Subject: Folding rescue drone, 15,000 a year

Hello,

We sell safety equipment to lifeguards, fire brigades and harbour crews under our own name. We want a folding industrial quadcopter with two payload places under its nose, one of them fitted with a remote release for a rescue buoy. A crew member must unfold it on a beach and fly within minutes, without tools.

Ready to fly with one buoy it should weigh under 8 kg and hover for 45 minutes. It must also lift off at 9 kg for later payloads. Folded, it goes into a case 500 x 500 x 500 mm inside. A battery failure in flight must not keep it from coming home.

Each payload place carries 0.93 kg, supplies power and video, and keeps rotor vibration away from cameras. Payloads change by hand, and an unused place is closed. The packed buoy weighs 0.3 kg, is about 200 mm long and 55 mm across, and hangs from a steel ring of 18 mm bore and 2.2 mm wire. It must drop within a second of the command, and never because power is lost. The aircraft must stand on its legs with the buoy hung.

It works in rain and spray, to IP45, and survives a 3 g landing at 9 kg. It should see obstacles on all four sides, above and below, and use satellite positioning with base-station corrections.

We plan 15,000 a year. Factory cost, with batteries, should stay near 1,900 euros. Our contract maker moulds and die-casts equipment housings and assembles by hand. It can't laminate carbon or cast magnesium.

Please send us a proposal.

Regards,
Product management

**Design reasoning**

## What 45 minutes and 9 kg demand

I budget 7.55 kg with the buoy: 6.95 kg for the aircraft with batteries and 0.6 kg for release and buoy. Each rotor then carries 7.55 × 9.81 / 4 = 18.5 N. At 9 kg it carries 22 N. I size each arm for 40 N of full thrust, which gives 160 N against a weight of 88 N.

A 3 g landing at 9 kg puts 9 × 9.81 × 3 / 2 = 132 N on each leg. A full payload pulls 9.1 N on its port.

## Choosing the layout

| Question | Chosen | Alternative, and why it loses |
|---|---|---|
| Rotor size | 533 mm | At 380 mm, ideal power rises from 108 to 151 W a rotor. The 824 W hover becomes about 1,156 W, or 34 minutes |
| Batteries | two, each behind its own diode | One large pack can't bring the aircraft home after it fails |
| Arm joint | hinge inside a screwed sleeve | A bare hinge takes 12 N m over its 10.7 mm tongue, about 1,120 N at each edge, and its play reaches the motor |
| Release | bolt drawn by a servo | An electromagnet that holds by current drops the buoy when power fails |
| Hull | moulded shell frame | Plates and spacers need separate rain covers and more hand assembly, against the cost aim |

The closest propeller centres are about 599 mm apart, so the discs pass with about 66 mm between them.

## Power for hovering

I estimate 0.6 N m at 2,720 rpm for each rotor, or 172 W at the shaft. Four take 687 W; losses and electronics bring this to about 824 W. Two packs of 46.2 V and 7.07 Ah hold 653 Wh. Their cells are 62 mm wide; at 52 mm they would hold 548 Wh, which lasts only 44 minutes even in an aircraft 0.48 kg lighter.

The motors are direct-drive outrunners giving 0.087 N m per ampere. Hovering at 9 kg needs 0.72 N m. Two full payloads, 125 mm ahead of the rotors' middle on an otherwise balanced aircraft, put (4.5 + 1.86 × 125 / 590) / 2 = 2.45 kg on each front rotor, which needs 0.78 N m. A 9 mm stator stack gives only 0.72 N m, at 8.3 A. At 12 mm, wound for the same speed per volt, it has about 0.68 of the resistance, so the same heat allows 8.3 / √0.68 = 10 A, or 0.87 N m. The 15 A limit gives 1.3 N m for climbs and gusts. Each shaft runs in two 686 bearings, with no reducer.

On one nearly empty pack, 9 kg needs 824 × (9 / 7.55)^1.5 / 42 = 25.5 A. The supply carries 30 A continuously.

The flight controller must be programmed to turn back while the weaker pack alone still covers the way home and one minute for landing. At hovering power this allows about 15 minutes' flight out, against 23 if both packs were counted on.

## Arms that fold without tools

The arms are bought carbon tubes, 24 mm outside and 22 mm inside. At the front fitting's mouth, 40 N acts on 251 mm and bends the tube with 25 MPa.

A tongue turns on a 4 mm pin beside the tube's axis. An M32 x 1.5 sleeve then draws the arm's 30 mm flange against the stub. This spreads the 11.3 N m at that face across the flange, to about 380 N at its edges. A bonded ring keeps the loosened sleeve on the arm. Only friction keeps the sleeve tight in flight; a vibration test must show whether it needs a catch.

The rear arms fold first. Their pins lean 22°, so they rise as they swing forward. The front arms then fold back through 110°.

Each stub's 30 mm spigot lies in a saddle of the frame. It is bonded and held by five M3 screws. The front arm's 13.1 N m puts about 440 N on the spigot's inner end and 480 N on its outer end.

## Standing over a buoy

The belly lies 253 mm above the ground, which leaves room for port, release and the buoy's pouch, but not for its pull knob. The legs are 22 mm carbon tubes leaning 25°. Landing load acts 103 mm outside the socket and bends the tube with about 40 MPa. Two aluminium bars tie the sockets together across the hull. A hand-turned collar frees each leg.

## Ports that isolate and a bolt that holds

Each port hangs on four hollow silicone balls. A pin through each ball takes the load after 3 mm of stroke, so a torn ball doesn't drop the payload. Payloads enter a three-lug bayonet and turn 45° to a stop, where a sprung catch drops behind a lug. One wide lug allows only one position.

In the release, a 3 mm steel bolt crosses a 5 mm gate and rests in a cheek on each side. The cheeks carry the buoy, so the shut bolt needs no power. An 8 mm crank draws it 11.3 mm.

I size this for the whole 0.93 kg. With dry friction at 1.16 times the load, drag is 10.6 N, or 0.085 N m at mid-stroke, where the crank has least force. The servo gives 0.1 N m rated and 0.3 N m stalled. Its 90° take 0.24 s at 375° a second.

## What the maker can make

At this volume dies and moulds pay. One pod, clamp and fitting serves all four arms, and one carrier serves both ports.

| Pieces | Material | Process and its demands |
|---|---|---|
| Frame, root caps, sleeves, blades | PA6-GF30 | injection moulding; draft, cored corners |
| Belly, tower, roof tray, top cover | PC-ABS | injection moulding; mostly 1.8 mm walls |
| Pack shells | PC-ABS V0 | injection moulding, welded |
| Antenna housings, lenses, dust cap | PC | injection moulding |
| Spine, pods, leg sockets, hubs, bracket, carriers, release head and floor | aluminium A380 | die casting; fits reamed or bored, threads tapped |
| Hinge stubs and fittings, motor bases and bells | aluminium 6061-T6 | turning; hinge slots and tongues milled |
| Motor shafts | stainless steel 420 | turned, hardened, ground |
| Hinge pins, release bolt | stainless steel 304 | cold heading |
| Dampers | silicone | rubber moulding |
| Gasket, filters, pads | foam, rubber, silicone | die cutting |

Carbon tubes, bearings, stators, magnets, cells, cameras, servo and fan are bought. A380 is heavier than magnesium, but this maker can cast it.

## Wires, air and rain

Power, signal and antenna leads run through each arm tube and round the hinge pin. Slit silicone plugs grip the loom on both sides of the hinge and keep water out.

A fan draws air from the tail through the spine, over the vision processor's heat sink and down to the belly. Foam filters cover the slots. The roof gasket is squeezed from 1.5 to 1 mm.

Six stereo pairs look forward, back, left, right, up and down. Two satellite antennas stand over the rear motors.

## Putting it together and servicing it

1. Bolt leg sockets, spine and posts to the frame; fit the boards under the deck.
2. Bond and screw in the stubs, then pin on the arms with their motors.
3. Fit tower and roof, lay the harnesses, then close top and belly.
4. Hang bracket and ports; turn in release and dust cap.
5. Fit propellers, legs, packs and the battery lock.

One quarter-turn lock holds both packs. A magnet in it tells the aircraft that it is shut. Propellers, covers and the payload bracket come off with screws.

## Check against the brief

| Target | Verdict |
|---|---|
| Under 8 kg with buoy | to be weighed; 7.55 kg budgeted, to which longer legs may add 9 − 6.95 − 2 × 0.93 = 0.19 kg, or two full payloads take the aircraft past 9 kg |
| 45 minutes' hover | to be tested; 653 / 824 h = 47.6 minutes, to empty packs, leaves 2.6 minutes for take-off and landing, of which the weight of legs 50 mm longer takes about 0.1 |
| Lift off at 9 kg | lift-off met, 160 N of thrust against 88 N; staying up nose-heavy isn't shown: the front motors need 0.78 of their continuous 0.87 N m, and their drives' heat at 9 A is unmeasured |
| 500 mm case | to be tested; I estimate 403 x 450 x 448 mm with blades alongside, which leaves 52 mm of height for longer legs |
| Home on one battery | current suffices for hovering at 9 kg, 25.5 of 30 A; the distance home depends on the charge left, to be tested; the flight controller must turn back while either pack alone still reaches home, which shortens trips |
| 0.93 kg a port; vibration | to be tested |
| Power and video; unused port closed | met for 17 V at 0.5 A and a video pair through each port's contacts; one dust cap closes the free port, and a second is needed for when the release is off too |
| Drop within 1 s, hold without power | 0.24 s calculated, to be tested loaded; the bolt holds unpowered |
| Stand with buoy hung | missed; on flat, hard ground the pouch clears by about 18 mm, but its pull knob, drawn 0.1 mm clear, touches, as dampers that ring below the rotors' 45 Hz sag at least 9,810 / (2π × 45)² = 0.12 mm; on sand the skids sink as well: longer legs, their length set by a beach test, cost case height |
| IP45 | missed as drawn: the belly's 1.5 mm mesh and 2 mm drains admit the 1 mm wire that the 4 forbids, as do the release's gate and the motor bells' 5 mm vents; mesh, drains and the motors' openings must go under 1 mm, which costs the motors some cooling, and the release's electronics need a screen; seams and screw wells also need sealant, then a spray test |
| 3 g landing | to be tested |
| Six-way sensing, corrected positioning | equipment fitted; performance to be tested |
| No tools for unfolding or payloads; flying within minutes | met by hand-turned sleeves and bayonets; the minutes have to be timed on a beach |
| 15,000 a year | served by moulds, dies and shared pieces |
| 1,900 euros | not costed; shared tools, cut tubes and a hobby servo serve it |

The margins are thin in places. A nose-heavy 9 kg takes 90% of the front motors' continuous torque. Their drive boards then pass 9 A without end; that heat has to be measured, as an overheated drive can bring the aircraft down. A growth of 0.4 kg cuts hover to about 44 minutes. Full thrust draws an estimated 62 A, allowed only for seconds. The dry release uses 85% of the servo's rated torque. The buoy's pull knob touches the ground once the dampers sag. If a stub's bond fails, its screws are meant to hold the arm, which then flexes more; the plastic under their heads has yet to be calculated for creep and fatigue. There is no wired emergency stop; a stick command stops the motors.

## Grounded until it can stand on sand and meet IP45

The model that follows doesn't yet have the longer legs, nor the smaller openings and the screen that IP45 needs. They hold up its release, because crews start from a beach and fly in spray.

design.py (build123d, millimetres) builds the pieces and their assembly, and ends with product, the parts list, where each made piece names the folder of its shop programs. Its other words: bodies: what moves as one, the first standing still; joins: how the copies of a body hold; joints: a tree, each at 0 in the pose drawn; stops: copies that meet at the end of a range; loops: pins that close a linkage; followers: pushed along until they touch; springs: their two ends; order: each copy with the way it comes from, and how far; show: about six seconds of the product at work; along: threaded on before the wire is fixed; carries: the load of its use; yearly: how many are made in a year; spec: the ratings, loads, sizes and flows of such a product; drives: what moves each axis; tools: tool points with their payload; balances: it walks, flies, swims or balances; harnesses: wires and cables with their ends, holds and runs, cut to length. Part 1 of 5:

FILE: design.py
"""Folding industrial quadcopter with two damped payload ports and a rescue buoy release."""
import math
from itertools import accumulate

from build123d import *


CUT, HERE, SIDES = Mode.SUBTRACT, Location(), (-1, 1)  # the nose points to -x; side -1 is the left
DRAFT = 1
BOND = 0.1  # glue line, a side
SMALL_PILOT, SMALL_CLEAR, SMALL_BOSS = 1.75, 2.5, 5  # for 2.2 thread-forming screws
LARGE_PILOT, M3_CLEAR, WASHER_T = 2.3, 3.4, 0.5
WELL_D, WELL_WALL = 5.8, 1.4  # screw wells in the covers
BOARD_T, THIN_BOARD_T = 1.6, 1.0

# Hull. Plans are corners (x, y, radius) of the right half; levels are (z, inset).
BELLY_Z, SEAM_Z, ARM_Z, DECK_Z, ROOF_Z, EAVES_Z, TOP_Z = 253, 268, 274, 296, 388, 411, 422
FRAME_WALL, COVER_WALL = 2.5, 1.8
CEILING_Z, BELLY_FLOOR_Z, ROOF_FLOOR_Z, LOFT_Z = DECK_Z - FRAME_WALL, BELLY_Z + COVER_WALL, ROOF_Z + 2, TOP_Z - COVER_WALL
HULL_HALF, TAIL_X, TAIL_R, SHOULDER_R, CHEEK_ROOT = 62, 118, 80, 8, 37  # the tail is one arc from root to root; the cheek meets the front root so far from its tip
NOSE_X, NOSE_Y, NOSE_R = -136, 30, 14
HULL_LEVELS = [(SEAM_Z, 0), (DECK_Z - 1, 0.5), (DECK_Z, 1.2)]
HULL_ROOM = [(SEAM_Z, FRAME_WALL), (CEILING_Z, FRAME_WALL + 0.5)]
BELLY_LEVELS = [(BELLY_Z, 4.5), (255, 2.4), (259, 1), (SEAM_Z, 0)]
BELLY_ROOM = [(BELLY_FLOOR_Z, 5.3), (256, 4), (259.4, 2.8), (SEAM_Z, COVER_WALL)]
CHIN = [12, 8.5, 5, 0]  # how far the nose falls back at each belly level
NOSE_RIB, RIB_DRAFT = [(-125.5, 39), (-127, 45.5), (-123, 41.5)], 0.5  # its ends run out into the roots' walls
GUSSET_X, GUSSET_Y, GUSSET_T, GUSSET_R = (51, 110, 123), 28, 1.9, 0.8  # where each starts on the deck, reaches the seam and ends in the tail's wall
DECK_HATCH = (-80, -56, -32, 32, 4)  # air and cable way
BELLY_SCREWS, BELLY_CLEAR = [(96, 52), (31, 52), (-40, 52), (-108, 14)], 3  # wide holes, as cover and frame shrink differently
ACCESSORY_POINTS = [(-18, 47), (60, 47)]  # four M3 threads
CLIP_POSTS = [(-90, 25), (78, 50)]
CLIP_POST_Z, CLIP_REACH, CLIP_TAB, LOOM_D, PORT_CABLE_D = 281, 10.5, 2.4, 6, 3.2
LAMP_X, LAMP_Y, LAMP_D, BEACON_D, LENS_FLANGE = 79, 25, 19, 14.5, 1
VENT_X, VENT_Y, VENT_SIZE = 51, 24, (11, 24)
GRILLE_X, GRILLE_SLOTS, GRILLE_PITCH = -57, 7, 4
BELLY_GROOVES = [(-48, 28, 17), (-23, 9, 12), (-70, 31, 23), (16, 28, 12), (-46, -36, 12)]  # x from, x to, y
BELLY_CAP_X, TOP_CAP_X, PORT_WINDOW = 52, 42, (7, 13)
GROMMET_AT, GROMMET_HOLE, BOOT_L = (-48, 34), 8, 9
PANEL_SINK, DISH_W, DRAIN_AT, DRAIN_S = 0.5, 1.4, (77, 46), 2
INSERT_D, INSERT_L, INSERT_SINK = 4, 4, 0.1
DOWEL_D, DOWEL_SEAT, DOWEL_HOLE = 2, 1.98, 2.05  # ISO 2338 m6, pressed into metal, and bonded in plastics and carbon

# Nose tower, roof and spine
TOWER = [(-135, 29.5, 13), (-96.7, 60.7, 4), (-77, 60.7, 4), (-46, 47, 4)]
TOWER_LEAN, TOWER_BACK_X = 0.9, -46
TOWER_POST = (-88, 50)
CHEEK = (37, 57, 300, 380, 5)  # seam of the filter panels: y from, y to, z from, z to, radius
PILOT_CAMERA_Z, PILOT_CAMERA_D, PILOT_CAMERA_L, SOCKET_H = 374, 13, 12, 3
PILOT_SCREWS, PILOT_WALL = [(side * 11.5, 0) for side in SIDES], 1.95
ROOF_FOOT = [(-134, 29, 10), (-96.5, 59.8, 5), (-81, 59.8, 3), (-75, 63, 4), (100, 63, 6), (112, 52, 6)]
ROOF = [(-134.8, 47, 6), (-97, 60.6, 5), (-82, 60.6, 3), (-76, 68, 4), (103, 68, 6), (117, 54, 6)]
ROOF_CROWN = [(-122, 37, 6), (-94, 48, 5), (-78, 48, 3), (-71, 55, 4), (96, 55, 6), (104, 47, 6)]
BROW_Z, SENSOR_Z = 394, 402.5
ROOF_SCREWS, ROOF_BOSS_Z = [(-106, 34), (-52, 44), (92, 46)], 397
NUB_X, NUB_Z, NUB_TIP_Y = -101, 396, 65
ROOF_HATCH = (-61, -53, -10, 10, 3)  # cable way, kept small so that the fan draws fresh air
GASKET_T, GASKET_W, GASKET_GAP, FILTER_SIZE = 1.5, 3, 1, (30, 30, 2, 3)
INTAKE_X, INTAKE_Y, INTAKE_SLOTS = 72, 30.5, 7
DUCT_L, DUCT_EDGE, DUCT_MOUTH_Z = 26, 3.2, 28  # the spine leads fresh air from the tail up to the roof
FAN_X, FAN_S, FAN_T, FAN_PITCH, FAN_BORE, FAN_HUB = -85, 30, 10, 24, 27.6, 16
TOP_BEACON_X, BUTTON_X, BUTTON_D = -52, -108, 12
SPINE_X, SPINE_HALF, SPINE_WALL = (-44, 122.3), 11.6, 1.8
SPINE_SCREWS, SPINE_BOSS, SPINE_TAP = [-32, 40, 96], 10, 7.3
SPINE_WINDOWS, SPINE_CORE, SPINE_DRAFT = [(-24, 32), (48, 88)], 3, 2  # the bosses stand so far to each side of the web's middle

# Stereo cameras with their rangers
EYE_D, RANGER_D, RANGER_PITCH, BAR_H, BAR_T = 12.5, 10, 12.4, 14, 6
SIDE_BASE, END_BASE, FLAT_BASE, RANGER_OFFSET = 120, 70, 80, 11
SIDE_BAR_AT, FRONT_BAR_X, REAR_BAR_X, BELLY_BAR_X, TOP_BAR_X = (-4.5, 65.6), -132.4, 114.6, 93, 68
BEZELS, BEZEL_H, BEZEL_SPAN = [(-SIDE_BASE / 2, 20), (0, 31), (SIDE_BASE / 2, 20)], 14.6, (1.9, 3.2)  # blisters round the side lenses: middle and length
BAR_SCREW, BAR_FOOT = 20, 12  # screws: along the bar, behind its face
CAMERA_BASE, RANGER_BASE, WINDOW_PLAY = 9, (23.4, 10.4), 0.25  # the modules' bases
BAR_POST, BAR_POST_IN, BAR_POST_Y = (5.4, 4), 10, 1.5  # a bracket's posts: width and depth, and their screws in from each camera and over it

# Packs and their lock
PACK_AT, PACK_L, PACK_H, PACK_HALF, PACK_WALL = (40, 48, 342), 164, 88, 36, 1.6
PACK_RIB, PACK_RIB_T, PACK_RIB_L, RIB_NOSE = 1.8, 2, 152, 8
RAIL_W, RAIL_H, RAIL_PLAY, RAIL_ENDS, RAIL_FLARE = 2, 1.6, 0.2, (10, 100), (12, 2.5)  # inner and outer rail; the outer ends before the deck falls to the rear root
PACK_FACE = (-60, 70, 38)  # the flat of the outer shell: x from, x to, half height
PACK_SHOULDER = 27  # where the slope that carries the gauge starts
PLUG_Y, PLUG_SCREW, PLUG_NOSE, SOCKET_SIZE = 28, 11, (16, 7), (18, 9, 9)
PLUG_SEAL, PLUG_SEAL_WINDOW, PLUG_SEAL_T = (32.4, 17.4, 2), (27, 9.4, 4), 8
CELLS, CELL_SIZE, CELL_X, CELL_GAP, CELL_PAD = 12, (132, 6.7, 62), 11, 0.3, (126, 56, 2.5, 2)
LOCK_L, LOCK_W, LOCK_T, LOCK_HUB, LOCK_STOP_R = 68, 16, 3.3, 22, 7.4  # the hub is narrower than the spine, so the packs pass it
LOCK_SHOULDER, LOCK_WAVE, LOCK_TAP, STOP_PIN_DEPTH = (5, 6), 0.9, 9, 5
PLUNGER_D, PLUNGER_L, PLUNGER_BALL, PLUNGER_STROKE, DETENT_D = 4, 9, 2.5, 0.8, 2.3  # the lock's detent
LOCK_MAGNET, MAGNET_BEARING, LOCK_SENSOR = (4, 2), 315, (10, 4, 3)  # a Hall switch behind the spine's end wall sees the shut lock's magnet
LOCK_LEAD_AT, LOCK_LEAD_D, LOCK_COLLAR = (109, 7), 2.6, (5.6, 3)  # its lead is sealed into a collar on the deck

# Arms: motor x and y, heading from the x axis, hinge face to motor, hinge face to the frame's stub, lean of the pin, fold, bearing of the stowed blades
FRONT = dict(x=-295, y=361, heading=120.5, length=283, neck=44, lean=0, fold=110, trail=110)
REAR = dict(x=295, y=312, heading=55.3, length=258, neck=32, lean=22, fold=115, trail=150)
ARMS = [("front left", FRONT, -1), ("front right", FRONT, 1), ("rear left", REAR, -1), ("rear right", REAR, 1)]
BLADE_HEADINGS = [20, 35, -27, -37]
TUBE_D, TUBE_WALL, POD_ROLL = 24, 1, 4
TUBE_END, TUBE_KEY, TUBE_PIN_R = 1.5, 4, 11  # notches in the tubes' ends clock what is bonded or clamped on them
ROOT_HALF, ROOT_L = 16.5, 24  # the frame's four roots
ROOT_ROWS = [(-46, 70, 251.7, 304, 10), (-36, 40, 254.3, 298.5, 10), (-26, 23.5, 256.4, 293.6, 11), (-16, 18, 257.3, 291.2, 12), (-6, 17, 257.5, 290.5, 13),
             (4, 17, 257.5, 290.5, 13)]  # from the tip, half width, underside, top, corner radius
ROOT_SCREWS, ROOT_SEAT_D = [(-16, -24, 15.5), (-8, 0, 15.5), (-16, 24, 15.5), *[(-26, 180 + side * 15, 16) for side in SIDES]], 6.1  # from the tip, round from straight below, and seat radius
ROOT_CAP_GAP, ROOT_TIP_DRAFT, FRAME_GATE = 0.2, 0.55, (-53, 0)
SPIGOT_D, SPIGOT_L, SPIGOT_BORE, STUB_BORE, BARREL_D, STUB_MOUTH = 27, 30, 19, 14, 32, 24
ARCH_X, ARCH_T, ARCH_D, CROWN_HALF, FLANK_POCKET = -SPIGOT_L - 0.2, 2.6, 23, 10, 18  # the spigot's inner end hangs by the upper screws from a crown and an arch under the deck
SLEEVE_PITCH, THREAD_L, SLEEVE_LEAD_IN, RELIEF_D, RELIEF_L = 1.5, 10, 2, 29.6, 3  # M32 x 1.5
STUB_GROOVES, STUB_GROOVE_W, STUB_GROOVE_D = (1.2, 3.9, 6.6), 1.5, 30.4  # grooves round the barrel, from its inner end
PIN_D, PIN_OFF, PIN_BACK, PIN_SEAT = 4, 9.5, 18, 10
TONGUE_W, TONGUE_R, SLOT_W, SLOT_L, CUTTER_R, SEAT_CUTTER_R, SWING_RELIEF = 10.7, 4, 12.2, 30, 2.5, 2.1, 1.2
HINGE_WASHER = (2 * TONGUE_R, PIN_D, 1)  # squeezed by a quarter, they keep a folded arm folded
FLANGE_D, FLANGE_T, SOCKET_D, FITTING_L, FITTING_BORE = 30, 4, 27, 32, 11
SLEEVE_D, SLEEVE_SPAN, SLEEVE_RIBS, SLEEVE_TRAVEL = 36, (-12, 21), 36, 13.5
STOP_RING_AT, STOP_RING_L = 20.5, 9

# Pods, about the point where the motor's axis meets the arm's
POD_FOOT_Z, POD_FLOOR_Z, POD_TOP_Z = -18, -15, 34
POD_PLAN, POD_LEAN, POD_WALL = (2, 34, -16.5, 16.5, 6), 1, 1.5
CLAMP_X, CLAMP_SCREWS, CLAMP_Y, CLAMP_GAP, CLAMP_TOP = -30, (-23, -3.5), 16, 0.4, 11
SADDLE_POCKETS, CLAMP_SQUEEZE = [(-22.5, -17), (-14, -5.2)], 0.2  # the clamp seats on two lands before it can crush the tube
CLAMP_PEG_AT, CLAMP_PEG_D = (-15.5, 0), 4  # a peg in the clamp's crown keeps the pod on its tube
POD_WIRE_HOLE, LEAD_X, LEAD_SLOT = 14, 18.5, (5, 12)
LAMP_Z, LAMP_WINDOW = 7.5, (15, 28)
LIP_H, LIP_SCREW = 7, (13, 30)
FIN_TOP, FIN_PLAN = 97, (6, 24, -10.5, 10.5, 6)
RTK_X, RTK_D, RTK_TOP_D, RTK_H, RTK_BASE_T = 19, 50, 44, 38, 2
DRIVE_SEAT_X, DRIVE_LEAN, DRIVE_GAP, HEAT_WALL_T, HEAT_WALL_TOP = 22.6, 0.55, 1.4, 2.2, 23
DRIVE_PAD, DRIVE_PAD_Y = (22, 10, 0.5, 1), 5.4

# Motors, with z = 0 on the pod's foot
MOTOR_PCD, STATOR_D, STATOR_BORE, STACK, STACK_Z, TEETH, POLES, AIR_GAP = 25, 60, 18, 12, -5.5, 24, 28, 0.3
YOKE_D, YOKE_BORE, YOKE_SPAN = 66, 63.6, (-3, -20)
BEARING_BORE, BEARING_D, BEARING_W, BEARING_Z = 6, 13, 5, (-9, -20)
SEAT_R, BELL_SEAT_R = (BEARING_D - 0.015) / 2, (BEARING_BORE + 0.025) / 2  # press fits: N7 for the bearings, s6 in the bell
BASE_PROFILE = [(7, 0), (30.5, 0), (31, -0.5), (31, -2), (16, -2), (16, STACK_Z), (8.97, STACK_Z), (8.97, -19.5), (8.5, -20), (6.8, -20),
                (SEAT_R, -19.7), (SEAT_R, -15), (5.5, -15), (5.5, -9), (SEAT_R, -9), (SEAT_R, -0.5)]
HUB_Z, BELL_FLOOR_Z, HUB_SPIGOT = -31, -23, 10
BELL_PROFILE = [(30.3, -18.5), (31.45, -18.5), (31.75, -18.8), (31.75, -20), (32.7, -20), (33.5, -20.8), (33.5, -22), (32.5, -23), (20, -25.5),
                (13, -25.5), (13, HUB_Z), (4.97, HUB_Z), (4.97, -33.2), (4.67, -33.5), (3, -33.5), (3, BELL_FLOOR_Z), (20, BELL_FLOOR_Z), (30.3, -20.5)]
BELL_VENTS, BELL_VENT_R, BELL_VENT_D = 8, 16.6, 5
SHAFT_PROFILE = [(0, -4.1), (2.7, -4.1), (3, -4.4), (3, -20), (4, -20), (4, BELL_FLOOR_Z), (BELL_SEAT_R, BELL_FLOOR_Z), (BELL_SEAT_R, -32.5), (2.7, -33), (0, -33)]

# Propellers, 533 x 254; stations are radius, chord, thickness
PROP_PITCH, PIVOT_R, HUB_SCREW_R = 254, 23, 9
HUB_T, HUB_END_D, HUB_MID_D, ROOT_D, ROOT_T, PIVOT_D, PTFE_T, PLATE_T = 5.7, 16, 23, 19, 4.5, 5, 0.95, 1.9  # the 1 mm washers as the pivot screw squeezes them
BLADE_STATIONS = [(27.5, 16, 4.3), (34, 18, 4.4), (44, 24, 4.4), (58, 38, 4.4), (76, 50, 4.2), (100, 52, 3.9), (130, 48, 3.4), (165, 41, 2.8), (200, 34, 2.3),
                  (230, 27, 1.9), (252, 21, 1.5), (266.5, 12, 1.2)]
BLADE_EDGE, NECK_EDGE, FULL_TWIST_R, BLADE_SWING = 0.95, 4, 70, 120  # the neck is square: 3.2 N m at full thrust bends it with 60 MPa
ROOT_GAP = ROOT_T + 2 * PTFE_T

# Legs; lengths run up the leg from the skid's axis
SKID_Y, SKID_Z, SKID_L, SKID_D, LEG_D, LEG_LEAN = 189, 13, 328, 18, 22, 25
LEG_SPAN, SOCKET_MOUTH, BARREL_AT, DOME_AT, DOME_D, LEG_THREAD = (13, 272), 244, 258, 288, 33, 28
PAD_HALF, PAD_Y, PAD_INSIDE, PAD_Z, SOCKET_FLANGE = 30, 62.5, (58.9, 58.3), (257, 294), 3
SOCKET_BOLT_X, TIE_BAR_Z, SOCKET_NUT_Z = (-22, 22), 263, 285  # the lower bolts go into two bars that keep the legs from spreading
SOCKET_BOLTS = [(x, z) for z in (SOCKET_NUT_Z, TIE_BAR_Z) for x in SOCKET_BOLT_X]
HEX_BAR, HEX_BAR_TAP = 6, 8  # tie bars and tower posts
LEG_BORE, FERRULE_D, FERRULE_L, KEY_W, KEY_H, LEG_PITCH, COLLAR_LEAD_IN = 22.06, 25.8, 5, 5, 3, 1.5, 3.5
COLLAR_D, COLLAR_SPAN, WING_SPAN, COLLAR_WINDOW, COLLAR_WINDOW_AT = 32.5, (236.5, 257.5), 50, (11, 3.4, 1), 241.2
LEG_PULL = 30  # the collar is unscrewed and run down the leg, which then pulls out of its socket by hand
COLLAR_TURN = 360 * LEG_PULL / LEG_PITCH
TEE_L, TEE_H, TEE_WALL, SKID_CAP_L = 42, 42, 2.2, 26

# Payload bracket; dampers are bearing from the port's axis, radius, height
PORT_X, PORT_Y, PORT_Z = -125, 82, 200
DAMPERS, DAMPER_LEAN = [(180, 68, 210), (63, 71, 226), (0, 73, 219), (-63, 71, 226)], 20
BALL_D, BALL_HALF, EYE_OUT, EYE_HOLE, EYE_T = 17.5, 7.5, 17, 9, 3
BALL_WALL, DAMPER_STROKE, RETAINER = 2, 3, (12, 3, 1)  # past this stroke the pin's retainer carries the load
TETHER_AT, TETHER_LOOP, TETHER_D = (-97, 35, 222), (17, 20), 1  # a slack wire loop links each carrier to the bracket: middle, half width and half height
STRUT_W, STRUT_H, STRUT_BLEND, CUP_D, CUP_H, SEAT_D = 5.6, 5, 3, 19, 5.8, 13  # the struts are oval, and blend into each other and into the dampers' cups
BRACKET_POSTS, POST_D, POST_WELL, POST_FOOT_Z, POST_SEAT_Z = [(-108, 25), (-62, 50)], 9.5, 6.4, 238.5, 241
NODES = dict(fork=(-161, 26, 231), bow=(-140, 99, 243), stern=(-124, 100, 244), knee=(-70, 106, 232), crotch=(-55, 71, 235), waist=(-136, 22, 238),
             fore=(*BRACKET_POSTS[0], 240), aft=(*BRACKET_POSTS[1], 242))  # on the struts' centre lines
TRUSS_RUNS = ["fork front bow stern outer knee rear crotch aft inner fore waist fork bow", "crotch fore", "waist stern"]  # from node to node, and through the four cups
NOSE_SCREW_Y, NOSE_SCREW_Z, NOSE_LUG_T = 11, 283, 4.4
STAY_FOOT, STAY_BOSS_Z, STAY_BOSS_D, STAY_W, STAY_T, STAY_TAP = (-150, 24), (229.6, 238), 7, 4.4, 3.6, 7
ARM_BLADE, ARM_BAR, ARM_SLOT, ARM_T = (18, 10), 2.8, (27, 15), 3.8  # a carrier's arms: widths at the port's axis and at the eye, and where the slot ends from each
PIN_TAIL = 16  # one damper's pin keeps the tail that pulls it through
RING_D, RING_H, RING_BORE, PLUG_D, LUG_T, LUG_H, BAYONET_PLAY = 42, 14, 34, 30, 2.5, 4, 0.3
LUGS, BAYONET_TURN, LUG_GAP = [(3, 40), (123, 56), (243, 40)], 45, 2  # bearing and arc; the wide lug lets a payload in one way only
CATCH_BEARING, CATCH_Z, CATCH_TRAVEL, CATCH_PLAY = 270, (4, 7.8, 10.5), 3.5, 0.15  # heights of the catch's foot, neck and top
CATCH_BODY, CATCH_W, CATCH_NOSE_W, CATCH_BOSS = (19.2, 24.8), 6, 3.6, (26.8, 10.4)  # the boss: reach and width
CATCH_SPRING = dict(wire=0.35, outer=3, active_coils=9, free_length=11, fitted_length=8.6)  # 1.9 N shut, 4.5 N lifted
PORT_BOARD_D, PORT_BOARD_Z, LID_H, LID_EAR_R, LID_EARS = 36, 11, 14, 22.5, (120, -120)
PORT_KEY_AT = (-15.5, 0)  # a peg in the lid clocks the board

# Release, about the port's axis
RELEASE_HEADING, CASE_D, CASE_SPAN, FLOOR_T, PLUG_TOP_Z = 30, 59, (130, 196), 2.5, 208
BOLT_D, BOLT_Z, BOLT_SPAN, GATE_X, GATE_W = 3, 134, (-23.5, 2.5), -16.5, 5
CRANK_R, CRANK_Y, CRANK_SWING, YOKE_SLOT_X, YOKE_X = 8, -7, 90, 7, (-4.5, 11.5)
BOLT_TRAVEL = 2 * CRANK_R * math.sin(math.radians(CRANK_SWING / 2))
BOLT_SEAT_D, BOLT_KNURL_D, YOKE_PLAY = 2.7, 2.78, 0.6  # the bolt's knurled end passes the cheeks and is pressed into the yoke
YOKE_W, YOKE_GUIDE_PLAY, CRANK_PIN = 11, 0.15, (4, 10.2)  # the pin reaches through the yoke, so it drives at the bolt's height
CRANK_X = YOKE_SLOT_X + BOLT_TRAVEL / 2
SERVO_Z, SERVO_EARS, SERVO_EAR_T, SPLINE_D, SPLINE_TIP = 154.8, (-19.2, 8.6), 2.5, 4.8, 13.8
CASE_SCREWS = (90, 210, 330)
RELEASE_BOARD_Z, SLEEVE_SCREWS, SLEEVE_SEAT_Z, SLEEVE_EAR_T = PLUG_TOP_Z - 1.2, [(side * 21, 0) for side in SIDES], 191.5, 1.6  # a screwed sleeve holds the board against the head's lip
BOARD_KEY_X, BOARD_KEY_D = 11, 1.5  # a peg on that sleeve clocks the board
FLOOR_D, FLOOR_LIP, GUARD = 62, (2.4, 1.4), (3, 14, 4)  # the lip's width and depth; the two lugs that guide the ring into the gate
GREASE_AT, LEVER_STOP_AT, FLOOR_BOSS, FLOOR_DRAIN = (-4.5, -11), (0, -19.5), (7.5, 1.5), (21, -1, 3.5)
BUMPER, BUMPER_AT = (20, 11, 1.5, 4), (7, 13)
LEVER_Z, LEVER_T, YOKE_FOOT, LEVER_SCREW_X, LEVER_PEG = 125.6, 2.2, (9, 5), -2, (2.4, 3.6)  # the peg: x and diameter
LEVER_PLAN = [(-5.5, 4.2, 4), (-5.5, -4.2, 4), (4, -5.5, 4), (6.5, -14, 12), (6.5, -25, 8), (2.5, -33.5, 1.5), (13, -37, 1), (12.8, -27, 10), (16, -13, 25), (12.5, 3, 8)]
RING_R, RING_WIRE = 10, 2.2
BUOY_AT, BUOY_HEADING, BUOY_DIP = (-151, 82, 55), -43, 12
TRACKER_AT, TRACKER_SIZE, TRACKER_TIES = 152, (23, 14, 96), (136, 193)

# Boards: length, width and screw holes
POWER_BOARD = (76, 84, [(x, y) for x in (-14, 14) for y in (-38, 38)])
RADIO_BOARD = (54, 44, [(x, y) for x in (-23.5, 23.5) for y in (-18.5, 18.5)])
FLIGHT_BOARD = (44, 56, [(x, y) for x in (-18.5, 18.5) for y in (-24.5, 24.5)])
VISION_BOARD = (92, 72, [(x, y) for x in (-42, 42) for y in (-32, 32)])
LIGHT_BOARD = (24, 62, [(-8, -12), (-8, 12)])
SIDE_CAMERA_BOARD, END_CAMERA_BOARD = [(base + CAMERA_BASE + 2, BAR_H, [(side * (base / 2 - BAR_POST_IN), BAR_POST_Y) for side in SIDES]) for base in (SIDE_BASE, END_BASE)]
FLAT_BOARD_Y = 6  # its middle, from the cameras' line
FLAT_CAMERA_BOARD = (FLAT_BASE + CAMERA_BASE + 2, 2 * FLAT_BOARD_Y + CAMERA_BASE, [(side * BAR_SCREW, RANGER_OFFSET - FLAT_BOARD_Y) for side in SIDES])
# Rows of holes for pins and heavy wires: middle, count, pitch, drill, turn
PACK_BOARD_Z, BLADE_PITCH, CELL_TAB, TAPS_AT, TAP_PITCH = -9.5, 2.4, 30, (-1, 0), 2
PACK_LINK = ["GND", "GND", "DATA", "BUTTON", "VBAT", "VBAT"]  # from the inboard blade
PLUG_ROWS, FEED_ROW = [((-side * PLUG_Y, 0), len(PACK_LINK), BLADE_PITCH, 1.5, 90 - 90 * side) for side in SIDES], ((0, 4), 2, 7.2, 3.6, 0)
SOCKET_ROW, TAB_ROWS = ((PLUG_Y - PACK_AT[1] - PACK_BOARD_Z, 0), len(PACK_LINK), BLADE_PITCH, 1.5, 180), [((12, -side * CELL_TAB), 1, 0, 3.6, 0) for side in SIDES]
SUPPLY_ROW, PHASE_ROW = ((-2.5, 23.5), 2, 5, 2, 0), ((0, 17.5), 3, 7.2, 1.5, 0)
CONTACT_BOARD, PACK_BOARD = (84, 36, [], *PLUG_ROWS, FEED_ROW), (48, 78, [], SOCKET_ROW, *TAB_ROWS)
DRIVE_BOARD, LAMP_BOARD = (23, 54, [(-4, -10.7), (4, -10.7)], SUPPLY_ROW, PHASE_ROW), (13, 26, [])
POWER_X, RADIO_X, FLIGHT_X, VISION_X, LIGHT_X = -4, 76, -105, 6, 76
HUNG_Z, FLIGHT_Z, VISION_Z, LIGHT_Z, RELEASE_BOARD_D = 288, 301.5, 395.5, 260.5, 26


def outline(corners, inset=0.0, z=0.0):
    """A face from corners (x, y) or (x, y, radius), with every side moved in by inset."""
    points = [Vector(c[0], c[1], z) for c in corners]
    sense = math.copysign(1, sum(a.cross(b).Z for a, b in zip(points, points[1:] + points[:1])))
    bends = []
    for k, point in enumerate(points):
        come, go = (point - points[k - 1]).normalized(), (points[(k + 1) % len(points)] - point).normalized()
        point += Vector(0, 0, sense).cross(come + go) * (inset / (1 + come.dot(go)))
        turn = sense * math.atan2(come.cross(go).Z, come.dot(go))
        radius = max(corners[k][2] - inset * math.copysign(1, turn), 0.4) if len(corners[k]) > 2 else 0
        reach = radius * math.tan(abs(turn) / 2)
        bends.append((point - come * reach, come, point + go * reach))
    edges = []
    for (start, come, end), (following, _, _) in zip(bends, bends[1:] + bends[:1]):
        if (end - start).length > 1e-6:
            edges.append(Edge.make_tangent_arc(start, come, end))
        if (following - end).length > 1e-6:
            edges.append(Edge.make_line(end, following))
    return Face(Wire(edges))


def whole(half):
    """Corners or points of the right half, and their mirror images."""
    return [*half, *[(p[0], -p[1], *p[2:]) for p in reversed(half)]]


def oblong(x0, x1, y0, y1, *radius):
    return [(x0, y0, *radius), (x1, y0, *radius), (x1, y1, *radius), (x0, y1, *radius)]


def centred(length, width, *radius, x=0, y=0):
    return oblong(x - length / 2, x + length / 2, y - width / 2, y + width / 2, *radius)


def polar(radius, angle):
    return radius * math.cos(math.radians(angle)), radius * math.sin(math.radians(angle))


def aim(point, way, across=None):
    """A place whose z axis points that way."""
    return Plane(origin=point, x_dir=across, z_dir=way).location


def feature(solids, at, mode):
    """Adds or cuts solids at each place in the part being built, and hands them back."""
    placed = [solid.moved(place) for place in (at if isinstance(at, list) else [at]) for solid in solids]
    if mode != Mode.PRIVATE:
        add(placed, mode=mode)
    return placed


def tiers(plan, levels, at=HERE, mode=Mode.ADD):
    """A ruled loft of a plan through levels (z, inset); a level may bring its own plan."""
    wires = [outline(own[0] if own else plan, inset, z).outer_wire() for z, inset, *own in levels]
    return feature([Solid.make_loft(wires, ruled=True)], at, mode)


def coved_room(levels, reach=1):
    """Cuts a room through levels (z, inset, plan), from its mouth to its floor, with every fold rounded over that reach."""
    def mix(a, b, share):
        return [mix(p, q, share) for p, q in zip(a, b)] if isinstance(a, (list, tuple)) else a + (b - a) * share

    rim = lambda level: outline(level[2], level[1], level[0]).outer_wire()
    z, inset, plan = levels[-1]
    rooms, start = [], levels[0]
    for before, fold, after in zip(levels, levels[1:], [*levels[2:], (z, inset + 2 * reach, plan)]):
        come, go = [mix(fold, other, reach / rim(fold).distance_to(rim(other))) for other in (before, after)]
        rooms += [Solid.make_loft([rim(start), rim(come)], ruled=True), Solid.make_loft([rim(come), rim(mix(mix(come, go, 0.5), fold, 0.4)), rim(go)])]
        start = go
    feature([rooms[0].fuse(*rooms[1:], glue=True)], HERE, CUT)


def pad(plan, z0, z1, draft=DRAFT, at=HERE, mode=Mode.ADD):
    """A plan extruded from z0 to z1, narrowing by the draft."""
    if draft:
        return tiers(plan, [(z0, 0), (z1, abs(z1 - z0) * math.tan(math.radians(draft)))], at, mode)
    return feature([Solid.extrude(outline(plan, 0, z0), (0, 0, z1 - z0))], at, mode)


def spun(profile, at=HERE, mode=Mode.ADD, arc=360):
    """A profile of corners (r, z) revolved about z."""
    return feature([Solid.revolve(Rot(0, 0, -arc / 2 * (arc < 360)) * Rot(90, 0, 0) * outline(profile), arc, Axis.Z)], at, mode)


def sector(profile, start, end, mode=Mode.ADD):
    """A profile revolved from one bearing on to the next."""
    arc = (end - start) % 360
    return spun(profile, Rot(0, 0, start + arc / 2), mode, arc)


def pegs(points, d, z0, z1, draft=DRAFT, at=HERE, mode=Mode.ADD):
    """Round bosses, d across at z0 and narrowing toward z1."""
    tip = d / 2 - abs(z1 - z0) * math.tan(math.radians(draft))
    places = [place * Pos(*p) for place in (at if isinstance(at, list) else [at]) for p in points]
    return spun([(0, z0), (d / 2, z0), (tip, z1), (0, z1)], places, mode)


def holes(points, d, z0, z1, draft=0, at=HERE):
    return pegs(points, d, z0, z1, draft, at, CUT)


def sunk_seats(d, depth, places, pull, mode=CUT):
    """Pockets over round seats that lean from a tool's pull: each opens along its own z and along that pull."""
    pockets = []
    for at in places:
        seat = Plane(at)
        slip = (Vector(pull) / seat.z_dir.dot(Vector(pull)) - seat.z_dir) * depth / 2
        mouth = Pos(seat.z_dir * depth + slip) * at * Wire.make_circle(d / 2 + slip.length + depth / 15)
        pockets.append(Solid.make_loft([at * Wire.make_circle(d / 2), mouth], ruled=True))
    return feature(pockets, HERE, mode)


def hexagon(across, height):
    extrude(outline([polar(across / math.sqrt(3), 60 * k) for k in range(6)]), height, dir=UP)


def truss_height(x, y, struts, seats):
    """A truss's middle surface follows each strut's centre line and each round seat (point, normal, radius), and blends between them."""
    nearest = []
    for (ax, ay, az), (bx, by, bz) in struts:
        share = min(max(((x - ax) * (bx - ax) + (y - ay) * (by - ay)) / math.hypot(bx - ax, by - ay) ** 2, 0), 1)
        nearest.append((math.hypot(x - ax - share * (bx - ax), y - ay - share * (by - ay), 8), az + share * (bz - az)))
    for (sx, sy, sz), (nx, ny, nz), radius in seats:
        off = max(math.hypot(x - sx, y - sy), radius)
        nearest.append((math.hypot(off - radius, 4), sz - (nx * (x - sx) + ny * (y - sy)) / nz * radius / off))
    return sum(z / gap ** 6 for gap, z in nearest) / sum(1 / gap ** 6 for gap, _ in nearest)


def round_seat(at, radius):
    return tuple(at.position), tuple(Plane(at).z_dir), radius


def truss_surface(box, lines, margin=6, pitch=3):
    xs, ys = [range(int(low) - margin, int(high) + margin + pitch, pitch) for low, high in ((box.min.X, box.max.X), (box.min.Y, box.max.Y))]
    ribs = [Wire([Edge.make_spline([(x, y, truss_height(x, y, *lines)) for y in ys], parameters=list(ys))]) for x in xs]
    return Shell.make_loft(ribs).face()


def truss(plan, lines, thick, blend, rounding):
    """A plan with its inside corners blended, laid on the middle surface and thickened; its flanks are arcs that fall back by the rounding."""
    plan = offset(offset(plan, blend, mode=Mode.PRIVATE), -blend, mode=Mode.PRIVATE).face()
    web = Solid.extrude(Pos(0, 0, -thick / 2) * truss_surface(plan.bounding_box(), lines), (0, 0, thick))
    lifted = lambda point, rise=0: (point.X, point.Y, truss_height(point.X, point.Y, *lines) + rise)
    flanks = []
    for wire in plan.wires():
        stations = [(edge, (k + 0.5) / math.ceil(edge.length / 1.5)) for edge in wire.order_edges() for k in range(math.ceil(edge.length / 1.5))]
        points, normals = [edge @ share for edge, share in stations], [(edge % share).cross(Vector(UP)) for edge, share in stations]
        inward = 1 if plan.is_inside(points[0] + normals[0] * 0.2) else -1
        along = list(accumulate([(b - a).length for a, b in zip(points, points[1:] + points[:1])], initial=0))
        rims = [Wire([Edge.make_spline([lifted(point + normal * (inward * rounding * level ** 2), level * thick / 2) for point, normal in zip(points, normals)], periodic=True, parameters=along)])
                for level in (-1.2, 0, 1.2)]
        flanks.append(Shell.make_loft(rims))
    return next(piece for piece in web.split(Compound(flanks), Keep.ALL) if piece.is_inside(lifted(points[0] + normals[0] * inward)))


def strut_plan(struts, width, pads):
    """Struts, and round pads (point, diameter), seen along the die's pull."""
    with BuildSketch(mode=Mode.PRIVATE) as plan:
        for a, b in struts:
            SlotArc(Edge.make_line(a[:2], b[:2]), width)
        for point, d in pads:
            with Locations(point[:2]):
                Circle(d / 2)
    return plan.sketch


def tube(d, bore, z0, z1):
    with BuildPart() as part:
        spun(oblong(bore / 2, d / 2, z0, z1))
    return part.part


def block(length, width, height, *radius):
    with BuildPart() as part:
        pad(centred(length, width, *radius), 0, height, 0)
    return part.part


def revolved(profile):
    with BuildPart() as part:
        spun(profile)
    return part.part


AXIS, UP, DOWN, FLIP = [(0, 0)], (0, 0, 1), (0, 0, -1), Rot(180, 0, 0)


def fold_side(arm, side):
    """Which way along its own y an arm folds."""
    return -side if arm is FRONT else side


# Places. An arm's x runs outward from its hinge face; a hinge's z does, and its x points to the fold.
ARM_AT = [Pos(arm["x"], side * arm["y"], ARM_Z) * Rot(0, 0, side * arm["heading"]) * Pos(-arm["length"], 0) for _, arm, side in ARMS]
STUB_AT = [at * Pos(-arm["neck"], 0, -ARM_Z) for at, (_, arm, _) in zip(ARM_AT, ARMS)]
HINGE_AT = [at * aim((0, 0, 0), (1, 0, 0), (0, fold_side(arm, side) * polar(1, arm["lean"])[0], polar(1, arm["lean"])[1])) for at, (_, arm, side) in zip(ARM_AT, ARMS)]
POD_AT = [at * Pos(arm["length"], 0) * Rot(-POD_ROLL * fold_side(arm, side), 0, 0) for at, (_, arm, side) in zip(ARM_AT, ARMS)]
MOTOR_AT = [at * Pos(0, 0, POD_FOOT_Z) for at in POD_AT]
ROTOR_AT = [at * Rot(0, 0, heading - side * arm["heading"]) for at, heading, (_, arm, side) in zip(MOTOR_AT, BLADE_HEADINGS, ARMS)]
PIVOT_AT = [at * Rot(0, 0, turn) * Pos(PIVOT_R, 0, HUB_Z - HUB_T - ROOT_GAP) for at in ROTOR_AT for turn in (0, 180)]
POD_SLOPE = POD_LEAN / (POD_TOP_Z - POD_FOOT_Z)
POD_LAMP = aim((POD_PLAN[1] - POD_SLOPE * (LAMP_Z - POD_FOOT_Z), 0, LAMP_Z), (1, 0, POD_SLOPE), (0, 1, 0))
LIP_SCREW_AT = [aim((LIP_SCREW[0], side * (POD_PLAN[3] - POD_SLOPE * (LIP_SCREW[1] - POD_FOOT_Z)), LIP_SCREW[1]), (0, side, 0)) for side in SIDES]
MOTOR_SCREWS = [polar(MOTOR_PCD / 2, 45 + 90 * k) for k in range(4)]
CLAMP_POINTS = whole([(x, CLAMP_Y) for x in CLAMP_SCREWS])
ROOT_SCREW_AT = [Pos(x, 0, ARM_Z) * Rot(180 + angle, 0, 0) * Pos(0, 0, radius) for x, angle, radius in ROOT_SCREWS]
UPPER_SCREWS_AT = [at * seat for at in STUB_AT for seat in ROOT_SCREW_AT[3:]]
DRIVE_AT = Pos(DRIVE_SEAT_X, 0, POD_FLOOR_Z) * Rot(0, DRIVE_LEAN, 0) * aim((0, 0, DRIVE_BOARD[1] / 2 + 0.2), (-1, 0, 0), (0, -1, 0))
DECK_POINTS = whole([TOWER_POST]) + [(x, 0) for x in SPINE_SCREWS]
FLANK_AT = [Rot(0, 0, 180), HERE]
LEG = Pos(0, SKID_Y, SKID_Z) * Rot(LEG_LEAN, 0, 0)
LEG_AT = [at * LEG for at in FLANK_AT]
SOCKET_BOLT_AT = [aim((x, PAD_Y, z), (0, 1, 0), (1, 0, 0)) for x, z in SOCKET_BOLTS]
PACKS_AT = [aim((PACK_AT[0], side * PACK_AT[1], PACK_AT[2]), (0, side, 0), (1, 0, 0)) for side in SIDES]
PACK_SOCKET = aim((-PACK_L / 2, 0, PLUG_Y - PACK_AT[1]), (1, 0, 0), UP)
GAUGE = aim(((PACK_FACE[0] - PACK_L / 2 + 0.4) / 2, 0, (PACK_SHOULDER + PACK_HALF) / 2), (PACK_SHOULDER - PACK_HALF, 0, PACK_FACE[0] + PACK_L / 2 - 0.4), (0, 1, 0))
PLUGS_AT = [aim((TOWER_BACK_X - COVER_WALL - TOWER_LEAN / 2, side * PLUG_Y, PACK_AT[2]), (1, 0, 0), (0, 1, 0)) for side in SIDES]
LOCK_AT = aim((SPINE_X[1], 0, PACK_AT[2]), (1, 0, 0), (0, 1, 0))
PLUNGER_AT = LOCK_AT * Pos(0, -LOCK_STOP_R)
MAGNET_POINT = polar(LOCK_STOP_R, MAGNET_BEARING)
SENSOR_WALL = LOCK_AT * Pos(SPINE_CORE, 0, -SPINE_WALL) * Rot(0, -SPINE_DRAFT, 0)
LOCK_SENSOR_AT = SENSOR_WALL * aim((MAGNET_POINT[0] - SPINE_CORE, MAGNET_POINT[1] + (LOCK_MAGNET[0] - LOCK_SENSOR[0]) / 2, 0), DOWN, (0, -1, 0))  # its tip faces the magnet, its x points down
PILOT_CAMERA_AT = aim((TOWER[0][0] + COVER_WALL + TOWER_LEAN, 0, PILOT_CAMERA_Z), (-1, 0, 0), (0, -1, 0))
SIDE_BARS_AT = [aim((SIDE_BAR_AT[0], side * SIDE_BAR_AT[1], SENSOR_Z), (0, side, 0), (-side, 0, 0)) for side in SIDES]
END_BARS_AT = [aim((x, 0, SENSOR_Z), (way, 0, 0), (0, way, 0)) for x, way in ((FRONT_BAR_X, -1), (REAR_BAR_X, 1))]
FLAT_BARS_AT = [aim((BELLY_BAR_X, 0, BELLY_FLOOR_Z), DOWN, (0, 1, 0)), aim((TOP_BAR_X, 0, LOFT_Z), UP, (0, -1, 0))]
WALL_BARS_AT, PILOT_SOCKET = SIDE_BARS_AT + END_BARS_AT, Pos(0, 0, -PILOT_CAMERA_L - SOCKET_H) * FLIP
BARS = [(at, kind, base, shift) for group, kind, base, shift in ((SIDE_BARS_AT, "Side", SIDE_BASE, 0), (END_BARS_AT, "End", END_BASE, 0), (FLAT_BARS_AT, "Flat", FLAT_BASE, RANGER_OFFSET)) for at in group]
BAR_BACK = -BAR_T - BOARD_T
FLAT_BAR_SCREWS = [(side * BAR_SCREW, RANGER_OFFSET) for side in SIDES]
BAR_FEET = [tuple((at * Pos(side * BAR_SCREW, 0, -BAR_FOOT)).position)[:2] for at in WALL_BARS_AT for side in SIDES]
FAN_SCREWS = [(FAN_X + side * FAN_PITCH / 2, side * FAN_PITCH / 2) for side in SIDES]
NOSE_SCREW_AT = [aim((NOSE_X, side * NOSE_SCREW_Y, NOSE_SCREW_Z), (-1, 0, 0), (0, 1, 0)) for side in SIDES]
PORTS_AT = [Pos(PORT_X, side * PORT_Y, PORT_Z) for side in SIDES]
DAMPER_AT = [Rot(0, 0, bearing) * Pos(radius, 0, z - PORT_Z) * Rot(0, DAMPER_LEAN, 0) for bearing, radius, z in DAMPERS]
CATCH_AT = Rot(0, 0, CATCH_BEARING)
CATCH_SPRING_AT = Pos(sum(CATCH_BODY) / 2, 0, RING_H - CATCH_SPRING["fitted_length"])
RELEASE_AT = Pos(PORT_X, PORT_Y) * Rot(0, 0, RELEASE_HEADING)
SERVO_AT = aim((CRANK_X, CRANK_Y, SERVO_Z), DOWN, (0, -1, 0))
SERVO_POSTS = [(CRANK_X, CRANK_Y - x) for x in SERVO_EARS]
CASE_SCREW_AT = [aim((*polar(CASE_D / 2, angle), BOLT_Z), (*polar(1, angle), 0)) for angle in CASE_SCREWS]
BOLT_AT = aim((0, 0, BOLT_Z), (1, 0, 0))


def board_points(board, x):
    return [(x + u, v) for u, v in board[2]]


def root_flank(at, side, back=0, x=None, y=None):
    """A point on one flank of an arm's root: so far back from its tip, or where it reaches that x or y."""
    tip, along = (at * Pos(0, side * ROOT_HALF)).position, Plane(at).x_dir
    back = (tip.X - x) / along.X if x else (tip.Y - y) / along.Y if y else back
    return tuple(tip - along * back)[:2]


def hull_plan(chin=0):
    """Nose, flanks and tail sweep into the four roots, which run on past their tips."""
    front, rear = STUB_AT[1::2]
    return whole([(NOSE_X + chin, NOSE_Y - chin, NOSE_R), (*root_flank(front, 1, CHEEK_ROOT + chin), SHOULDER_R), root_flank(front, 1, -8), root_flank(front, -1, -8),
                  (*root_flank(front, -1, y=HULL_HALF), 2 * SHOULDER_R), (*root_flank(rear, 1, y=HULL_HALF), SHOULDER_R), root_flank(rear, 1, -8), root_flank(rear, -1, -8),
                  (*root_flank(rear, -1, x=TAIL_X), TAIL_R)])


def root_loft(wall=0.0):
    return Solid.make_loft([Plane.YZ * outline(oblong(-half, half, *rest), wall, x).outer_wire() for x, half, *rest in ROOT_ROWS])


def hull_body(levels, wall=0.0, mode=Mode.ADD, cove=0.0, rib=None):
    """The hull through those levels, with each corner drawn out into its rounded root; wall gives the room inside."""
    corner = Solid.extrude(outline(oblong(ROOT_ROWS[0][0] + 1, 10, -44, 44), z=BELLY_Z - 5), (0, 0, DECK_Z - BELLY_Z + 15))
    with BuildPart(mode=Mode.PRIVATE) as body:
        tiers(hull_plan(), levels)
        if rib:
            pad([(x, side * y) for side in SIDES for x, y in rib[::side]], CEILING_Z, SEAM_Z, RIB_DRAFT, mode=CUT)
        if cove:
            fillet(body.edges().group_by(Axis.Z)[-1], cove)
        feature(corner.cut(root_loft(wall)).solids(), STUB_AT, CUT)
    return feature(body.solids(), HERE, mode)


def root_zone(start, end=12):
    return oblong(start, end, -2 * ROOT_HALF, 2 * ROOT_HALF)


def belly_levels(levels, more=0):
    return [(z + more * (z < SEAM_Z), inset + more, hull_plan(chin)) for (z, inset), chin in zip(levels, CHIN)]


def pad_inside(z):
    """Where the leg pad's drafted inner face lies at that height."""
    return PAD_INSIDE[0] + (PAD_INSIDE[1] - PAD_INSIDE[0]) * (z - PAD_Z[0]) / (PAD_Z[1] - PAD_Z[0])


def sensor_spots(base, offset=0):
    """Diameters and centres of the lenses and ranger windows on a vision bar."""
    return [(EYE_D, [(side * base / 2, 0) for side in SIDES]), (RANGER_D, [(side * RANGER_PITCH / 2, offset) for side in SIDES])]


def sensor_windows(base, at, offset=0):
    for d, points in sensor_spots(base, offset):
        holes(points, d + 2 * WINDOW_PLAY, -0.2, 4, at=at)

def screw_wells(points, face_z, end_z):
    """Hollow posts from a cover's face in to the bosses that take its screws."""
    way = math.copysign(1, end_z - face_z)
    pegs(points, WELL_D + 2 * WELL_WALL, face_z + way, end_z)
    holes(points, WELL_D, face_z, end_z - way * WELL_WALL, DRAFT)
    holes(points, SMALL_CLEAR, face_z, end_z)


def screw_bosses(points, root_z, end_z, at=HERE):
    way = math.copysign(1, end_z - root_z)
    pegs(points, SMALL_BOSS, root_z - way * 0.5, end_z, at=at)
    holes(points, SMALL_PILOT, end_z, end_z - way * 5.8, at=at)


SPIGOT_AT = aim((0, 0, ARM_Z), (1, 0, 0), (0, 1, 0))


def saddles(mode, more=0.0, draft=DRAFT):
    """The seats that the stubs are bonded in, and their mouths; each ends on its arch."""
    r = SPIGOT_D / 2 + BOND / 2 + more
    y, rise = polar(r, draft)
    mouth = y + (ARM_Z + rise - SEAM_Z + 1) * math.tan(math.radians(draft))
    a, b, c, d, e = [(ARCH_X - 1, *point) for point in ((-mouth, SEAM_Z - 1), (-y, ARM_Z + rise), (0, ARM_Z + r), (y, ARM_Z + rise), (mouth, SEAM_Z - 1))]
    section = Face(Wire([Edge.make_three_point_arc(b, c, d), *Wire.make_polygon([d, e, a, b], close=False).edges()]))
    arch = pad(root_zone(ARCH_X - ARCH_T, ARCH_X), DECK_Z, SEAM_Z - 2, RIB_DRAFT, mode=Mode.PRIVATE)
    return feature(Solid.extrude(section, (4 - ARCH_X, 0, 0)).cut(*arch).solids(), STUB_AT, mode)


def stub_pockets(inside):
    return [oblong(2 - ROOT_L, -10, side * inside, side * (SPIGOT_D / 2 - 0.4), 1) for side in SIDES]


def crown_pockets(flank):
    """The one toward the hull's flank follows the wall outward."""
    x0, x1, edge = ARCH_X + 0.4, -ROOT_L, SPIGOT_D / 2 - 0.4
    return [[(x, side * y, 1) for x, y in ((x0, CROWN_HALF), (x1, CROWN_HALF), (x1, edge), (x0, FLANK_POCKET if side == flank else edge))] for side in SIDES]


def root_pockets(plans, z0, z1, at=HERE):
    """They core out a root's thick corners beside the stub."""
    room = root_loft(2.2).moved(at)
    with BuildPart(mode=Mode.PRIVATE) as pockets:
        for plan in plans:
            pad(plan, z0, z1, at=at)
        add(room, mode=Mode.INTERSECT)
    feature(pockets.solids(), HERE, CUT)


def make_frame():
    with BuildPart() as room:  # it ends at the saddles
        hull_body(HULL_ROOM, FRAME_WALL, cove=FRAME_WALL / 2, rib=NOSE_RIB)  # the rib ties the front roots together against the arms' lift
        pad(root_zone(ARCH_X - ARCH_T), DECK_Z, BELLY_Z, RIB_DRAFT, STUB_AT, CUT)
        fillet([edge for edge in room.edges(Select.NEW) if edge.center().Z > SEAM_Z + 1], GUSSET_R)
        toe, knee, heel = GUSSET_X  # two gussets keep the rear arms from pulling the tail's arc straight
        tiers(None, [(z, (DECK_Z - z) * math.tan(math.radians(RIB_DRAFT)), oblong(x, heel, -GUSSET_T / 2, GUSSET_T / 2)) for z, x in ((DECK_Z, toe), (SEAM_Z, knee))],
              [Pos(0, side * GUSSET_Y) for side in SIDES], CUT)
        fillet([edge for edge in room.edges(Select.NEW) if edge.center().Z > SEAM_Z + 1], GUSSET_R)
    with BuildPart() as frame:
        hull_body(HULL_LEVELS)
        pad(root_zone(0), SEAM_Z, DECK_Z, -ROOT_TIP_DRAFT, STUB_AT, CUT)
        add(room.part, mode=CUT)
        saddles(CUT)
        holes([(0, SEAM_Z - 1 - ARM_Z)], ARCH_D, ARCH_X - ARCH_T - 1, ARCH_X + 1, at=[at * SPIGOT_AT for at in STUB_AT])  # the loom's way under the arch
        for at, (_, arm, side) in zip(STUB_AT, ARMS):
            root_pockets(stub_pockets(4.8), ARM_Z, DECK_Z, at)
            root_pockets(crown_pockets(fold_side(arm, side)), SEAM_Z, DECK_Z, at)
        sunk_seats(ROOT_SEAT_D, 7, UPPER_SCREWS_AT, UP)
        sunk_seats(M3_CLEAR, 3, [at * FLIP for at in UPPER_SCREWS_AT], DOWN)
        # flat pads for the leg sockets
        tiers(None, [(z, 0, oblong(-half, half, pad_inside(z), PAD_Y)) for z, half in zip(PAD_Z, (PAD_HALF - 0.6, PAD_HALF))], FLANK_AT)
        holes(AXIS, M3_CLEAR, -5, 1, at=[flank * at for flank in FLANK_AT for at in SOCKET_BOLT_AT])
        pad(oblong(NOSE_X + 1, NOSE_X + 5.2, -3.8, 3.8, 1), CEILING_Z, NOSE_SCREW_Z - 4, at=[Pos(0, side * NOSE_SCREW_Y) for side in SIDES])
        deck_fittings(DECK_Z, 1)
        pad(oblong(*DECK_HATCH), CEILING_Z, DECK_Z, mode=CUT)
        pegs([LOCK_LEAD_AT], LOCK_COLLAR[0], DECK_Z, DECK_Z + LOCK_COLLAR[1])
        holes([LOCK_LEAD_AT], LOCK_LEAD_D, CEILING_Z, DECK_Z + LOCK_COLLAR[1], -DRAFT)
        screw_bosses(whole(BELLY_SCREWS) + board_points(POWER_BOARD, POWER_X) + board_points(RADIO_BOARD, RADIO_X), CEILING_Z, HUNG_Z)
        screw_bosses(board_points(FLIGHT_BOARD, FLIGHT_X), DECK_Z, FLIGHT_Z)
        pegs(whole(CLIP_POSTS), 7.5, CEILING_Z, CLIP_POST_Z)
        holes(whole(CLIP_POSTS), 2.7, CLIP_POST_Z, CEILING_Z - 1)
        holes(AXIS, INSERT_D, -6, 1, at=NOSE_SCREW_AT)
        pegs([FRAME_GATE], 3.4, DECK_Z, FLIGHT_Z)  # the gate's stalk, inside the tower
    return frame.part


def make_root_cap():  # it closes a root from below, flush with frame and belly
    levels = [(z, 0, oblong(-ROOT_L + 0.1 + lean, -lean, inset - ROOT_HALF, ROOT_HALF - inset)) for z, inset in BELLY_LEVELS[1:] for lean in [(SEAM_Z - z) / 90]]
    with BuildPart() as cap:
        tiers(None, levels)
        add(root_loft(), mode=Mode.INTERSECT)
        split(bisect_by=Plane.XY.offset(SEAM_Z - ROOT_CAP_GAP), keep=Keep.BOTTOM)
        holes(AXIS, SPIGOT_D, -ROOT_L, 1, at=SPIGOT_AT)
        root_pockets(stub_pockets(10.3), SEAM_Z, BELLY_Z)
        sunk_seats(ROOT_SEAT_D, 5, ROOT_SCREW_AT[:3], DOWN)
        holes(AXIS, M3_CLEAR, -3, 0, at=ROOT_SCREW_AT[:3])
    return cap.part


def deck_fittings(z, way):
    """What deck and roof share: the tower's lip, the packs' rails, and holes for posts and spine."""
    lip = COVER_WALL + 0.2 + TOWER_LEAN * (way < 0)
    extrude(outline(whole(TOWER), lip, z) - outline(whole(TOWER), lip + 1.4, z), 2, dir=(0, 0, way))
    stop, (run, flare) = PACK_AT[0] - PACK_RIB_L / 2 - 0.1, RAIL_FLARE
    rails = []
    for flank, end in zip(SIDES, RAIL_ENDS):  # a groove with a flared mouth, whose closed end stops the pack short of its plug's body
        near, far = PACK_RIB_T + RAIL_PLAY, PACK_RIB_T + RAIL_PLAY + RAIL_W
        rail = [(stop, near), (end - run, near), (end, near + flare), (end, far + flare), (end - run, far), (stop - RAIL_W, far)]
        rails += [(x, PACK_AT[1] + flank * y) for x, y in rail[::flank]]
    for side in SIDES:
        pad([(x, side * y) for x, y in rails], z, z + way * RAIL_H)
    holes(DECK_POINTS, M3_CLEAR, z, z - way * 3)


def make_belly_cover():
    skin = hull_body(belly_levels(BELLY_LEVELS), mode=Mode.PRIVATE)
    with BuildPart() as room:
        hull_body(belly_levels(BELLY_ROOM), COVER_WALL)
        pegs(whole(BELLY_SCREWS), WELL_D + 2 * WELL_WALL - 0.5, SEAM_Z, BELLY_Z, -DRAFT, mode=CUT)
    with BuildPart() as cover:
        add(skin)
        add(room.part, mode=CUT)
        pad(root_zone(-ROOT_L - 0.1), BELLY_Z - 1, SEAM_Z + 1, -DRAFT, STUB_AT, CUT)
        pad(oblong(-PAD_HALF, PAD_HALF, PAD_INSIDE[1] - 0.4, PAD_Y), PAD_Z[0] - 0.2, SEAM_Z, -DRAFT, FLANK_AT, CUT)
        pegs(whole(BELLY_SCREWS), WELL_D + 2 * WELL_WALL - 0.5, SEAM_Z, HUNG_Z)
        holes(whole(BELLY_SCREWS), WELL_D, BELLY_Z, HUNG_Z - WELL_WALL, DRAFT)
        holes(whole(BELLY_SCREWS), BELLY_CLEAR, SEAM_Z, HUNG_Z)
        pad(centred(PORT_WINDOW[0] + 4, PORT_WINDOW[1] + 4, 3, x=BELLY_CAP_X), BELLY_FLOOR_Z, BELLY_FLOOR_Z + PANEL_SINK)  # the cap snaps behind it
        pegs(whole(ACCESSORY_POINTS + BRACKET_POSTS), 2 * INSERT_D, BELLY_Z + 1, BELLY_Z + 6.5)
        holes(whole(ACCESSORY_POINTS + BRACKET_POSTS), INSERT_D, BELLY_Z, BELLY_Z + 5)
        screw_bosses(board_points(LIGHT_BOARD, LIGHT_X), BELLY_FLOOR_Z, LIGHT_Z)
        screw_bosses(FLAT_BAR_SCREWS, 0, -BAR_T, FLAT_BARS_AT[0])
        sensor_windows(FLAT_BASE, FLAT_BARS_AT[0], RANGER_OFFSET)
        holes(whole([(LAMP_X, LAMP_Y)]), LAMP_D + 2 * BOND, BELLY_Z, BELLY_FLOOR_Z)
        holes([(LAMP_X, 0)], BEACON_D + 2 * BOND, BELLY_Z, BELLY_FLOOR_Z)
        holes(whole([GROMMET_AT]), GROMMET_HOLE, BELLY_Z, BELLY_FLOOR_Z)
        pad(centred(*VENT_SIZE, 3), BELLY_Z, BELLY_FLOOR_Z, 0, [Pos(VENT_X, side * VENT_Y) for side in SIDES], CUT)
        pad(centred(*PORT_WINDOW, 2, x=BELLY_CAP_X), BELLY_Z, BELLY_FLOOR_Z + PANEL_SINK, 0, mode=CUT)
        pad(centred(18, 1.8), BELLY_Z, BELLY_FLOOR_Z, 0, [Pos(GRILLE_X, (k - GRILLE_SLOTS // 2) * GRILLE_PITCH) for k in range(GRILLE_SLOTS)], CUT)
        pad(centred(DRAIN_S, DRAIN_S), BELLY_Z, BELLY_FLOOR_Z, 0, [Pos(*point) for point in whole([DRAIN_AT])], CUT)
        # sunk panels round the vents, the cap and the rangers; dishes round the lenses
        panels = [centred(VENT_SIZE[0] + 7, VENT_SIZE[1] + 3, 4, x=VENT_X, y=side * VENT_Y) for side in SIDES]
        panels += [centred(PORT_WINDOW[0] + 12, PORT_WINDOW[1] + 6.4, 3, x=BELLY_CAP_X), centred(RANGER_D + 3, RANGER_PITCH + RANGER_D + 3, 6.4, x=BELLY_BAR_X + RANGER_OFFSET)]
        for panel in panels:
            pad(panel, BELLY_Z, BELLY_Z + PANEL_SINK, 45, mode=CUT)
        for d, points in ((LAMP_D, whole([(LAMP_X, LAMP_Y)])), (BEACON_D, [(LAMP_X, 0)]), (EYE_D, whole([(BELLY_BAR_X, FLAT_BASE / 2)]))):
            holes(points, d + 2 * DISH_W, BELLY_Z, BELLY_Z + PANEL_SINK, 70)
        extrude([outline(oblong(x0, x1, side * y - 0.8, side * y + 0.8), z=BELLY_Z) for x0, x1, y in BELLY_GROOVES for side in SIDES], 0.6, dir=UP, mode=CUT)
    return cover.part


def tower_levels(inset):
    return [(DECK_Z, inset), (ROOF_Z, inset + TOWER_LEAN)]
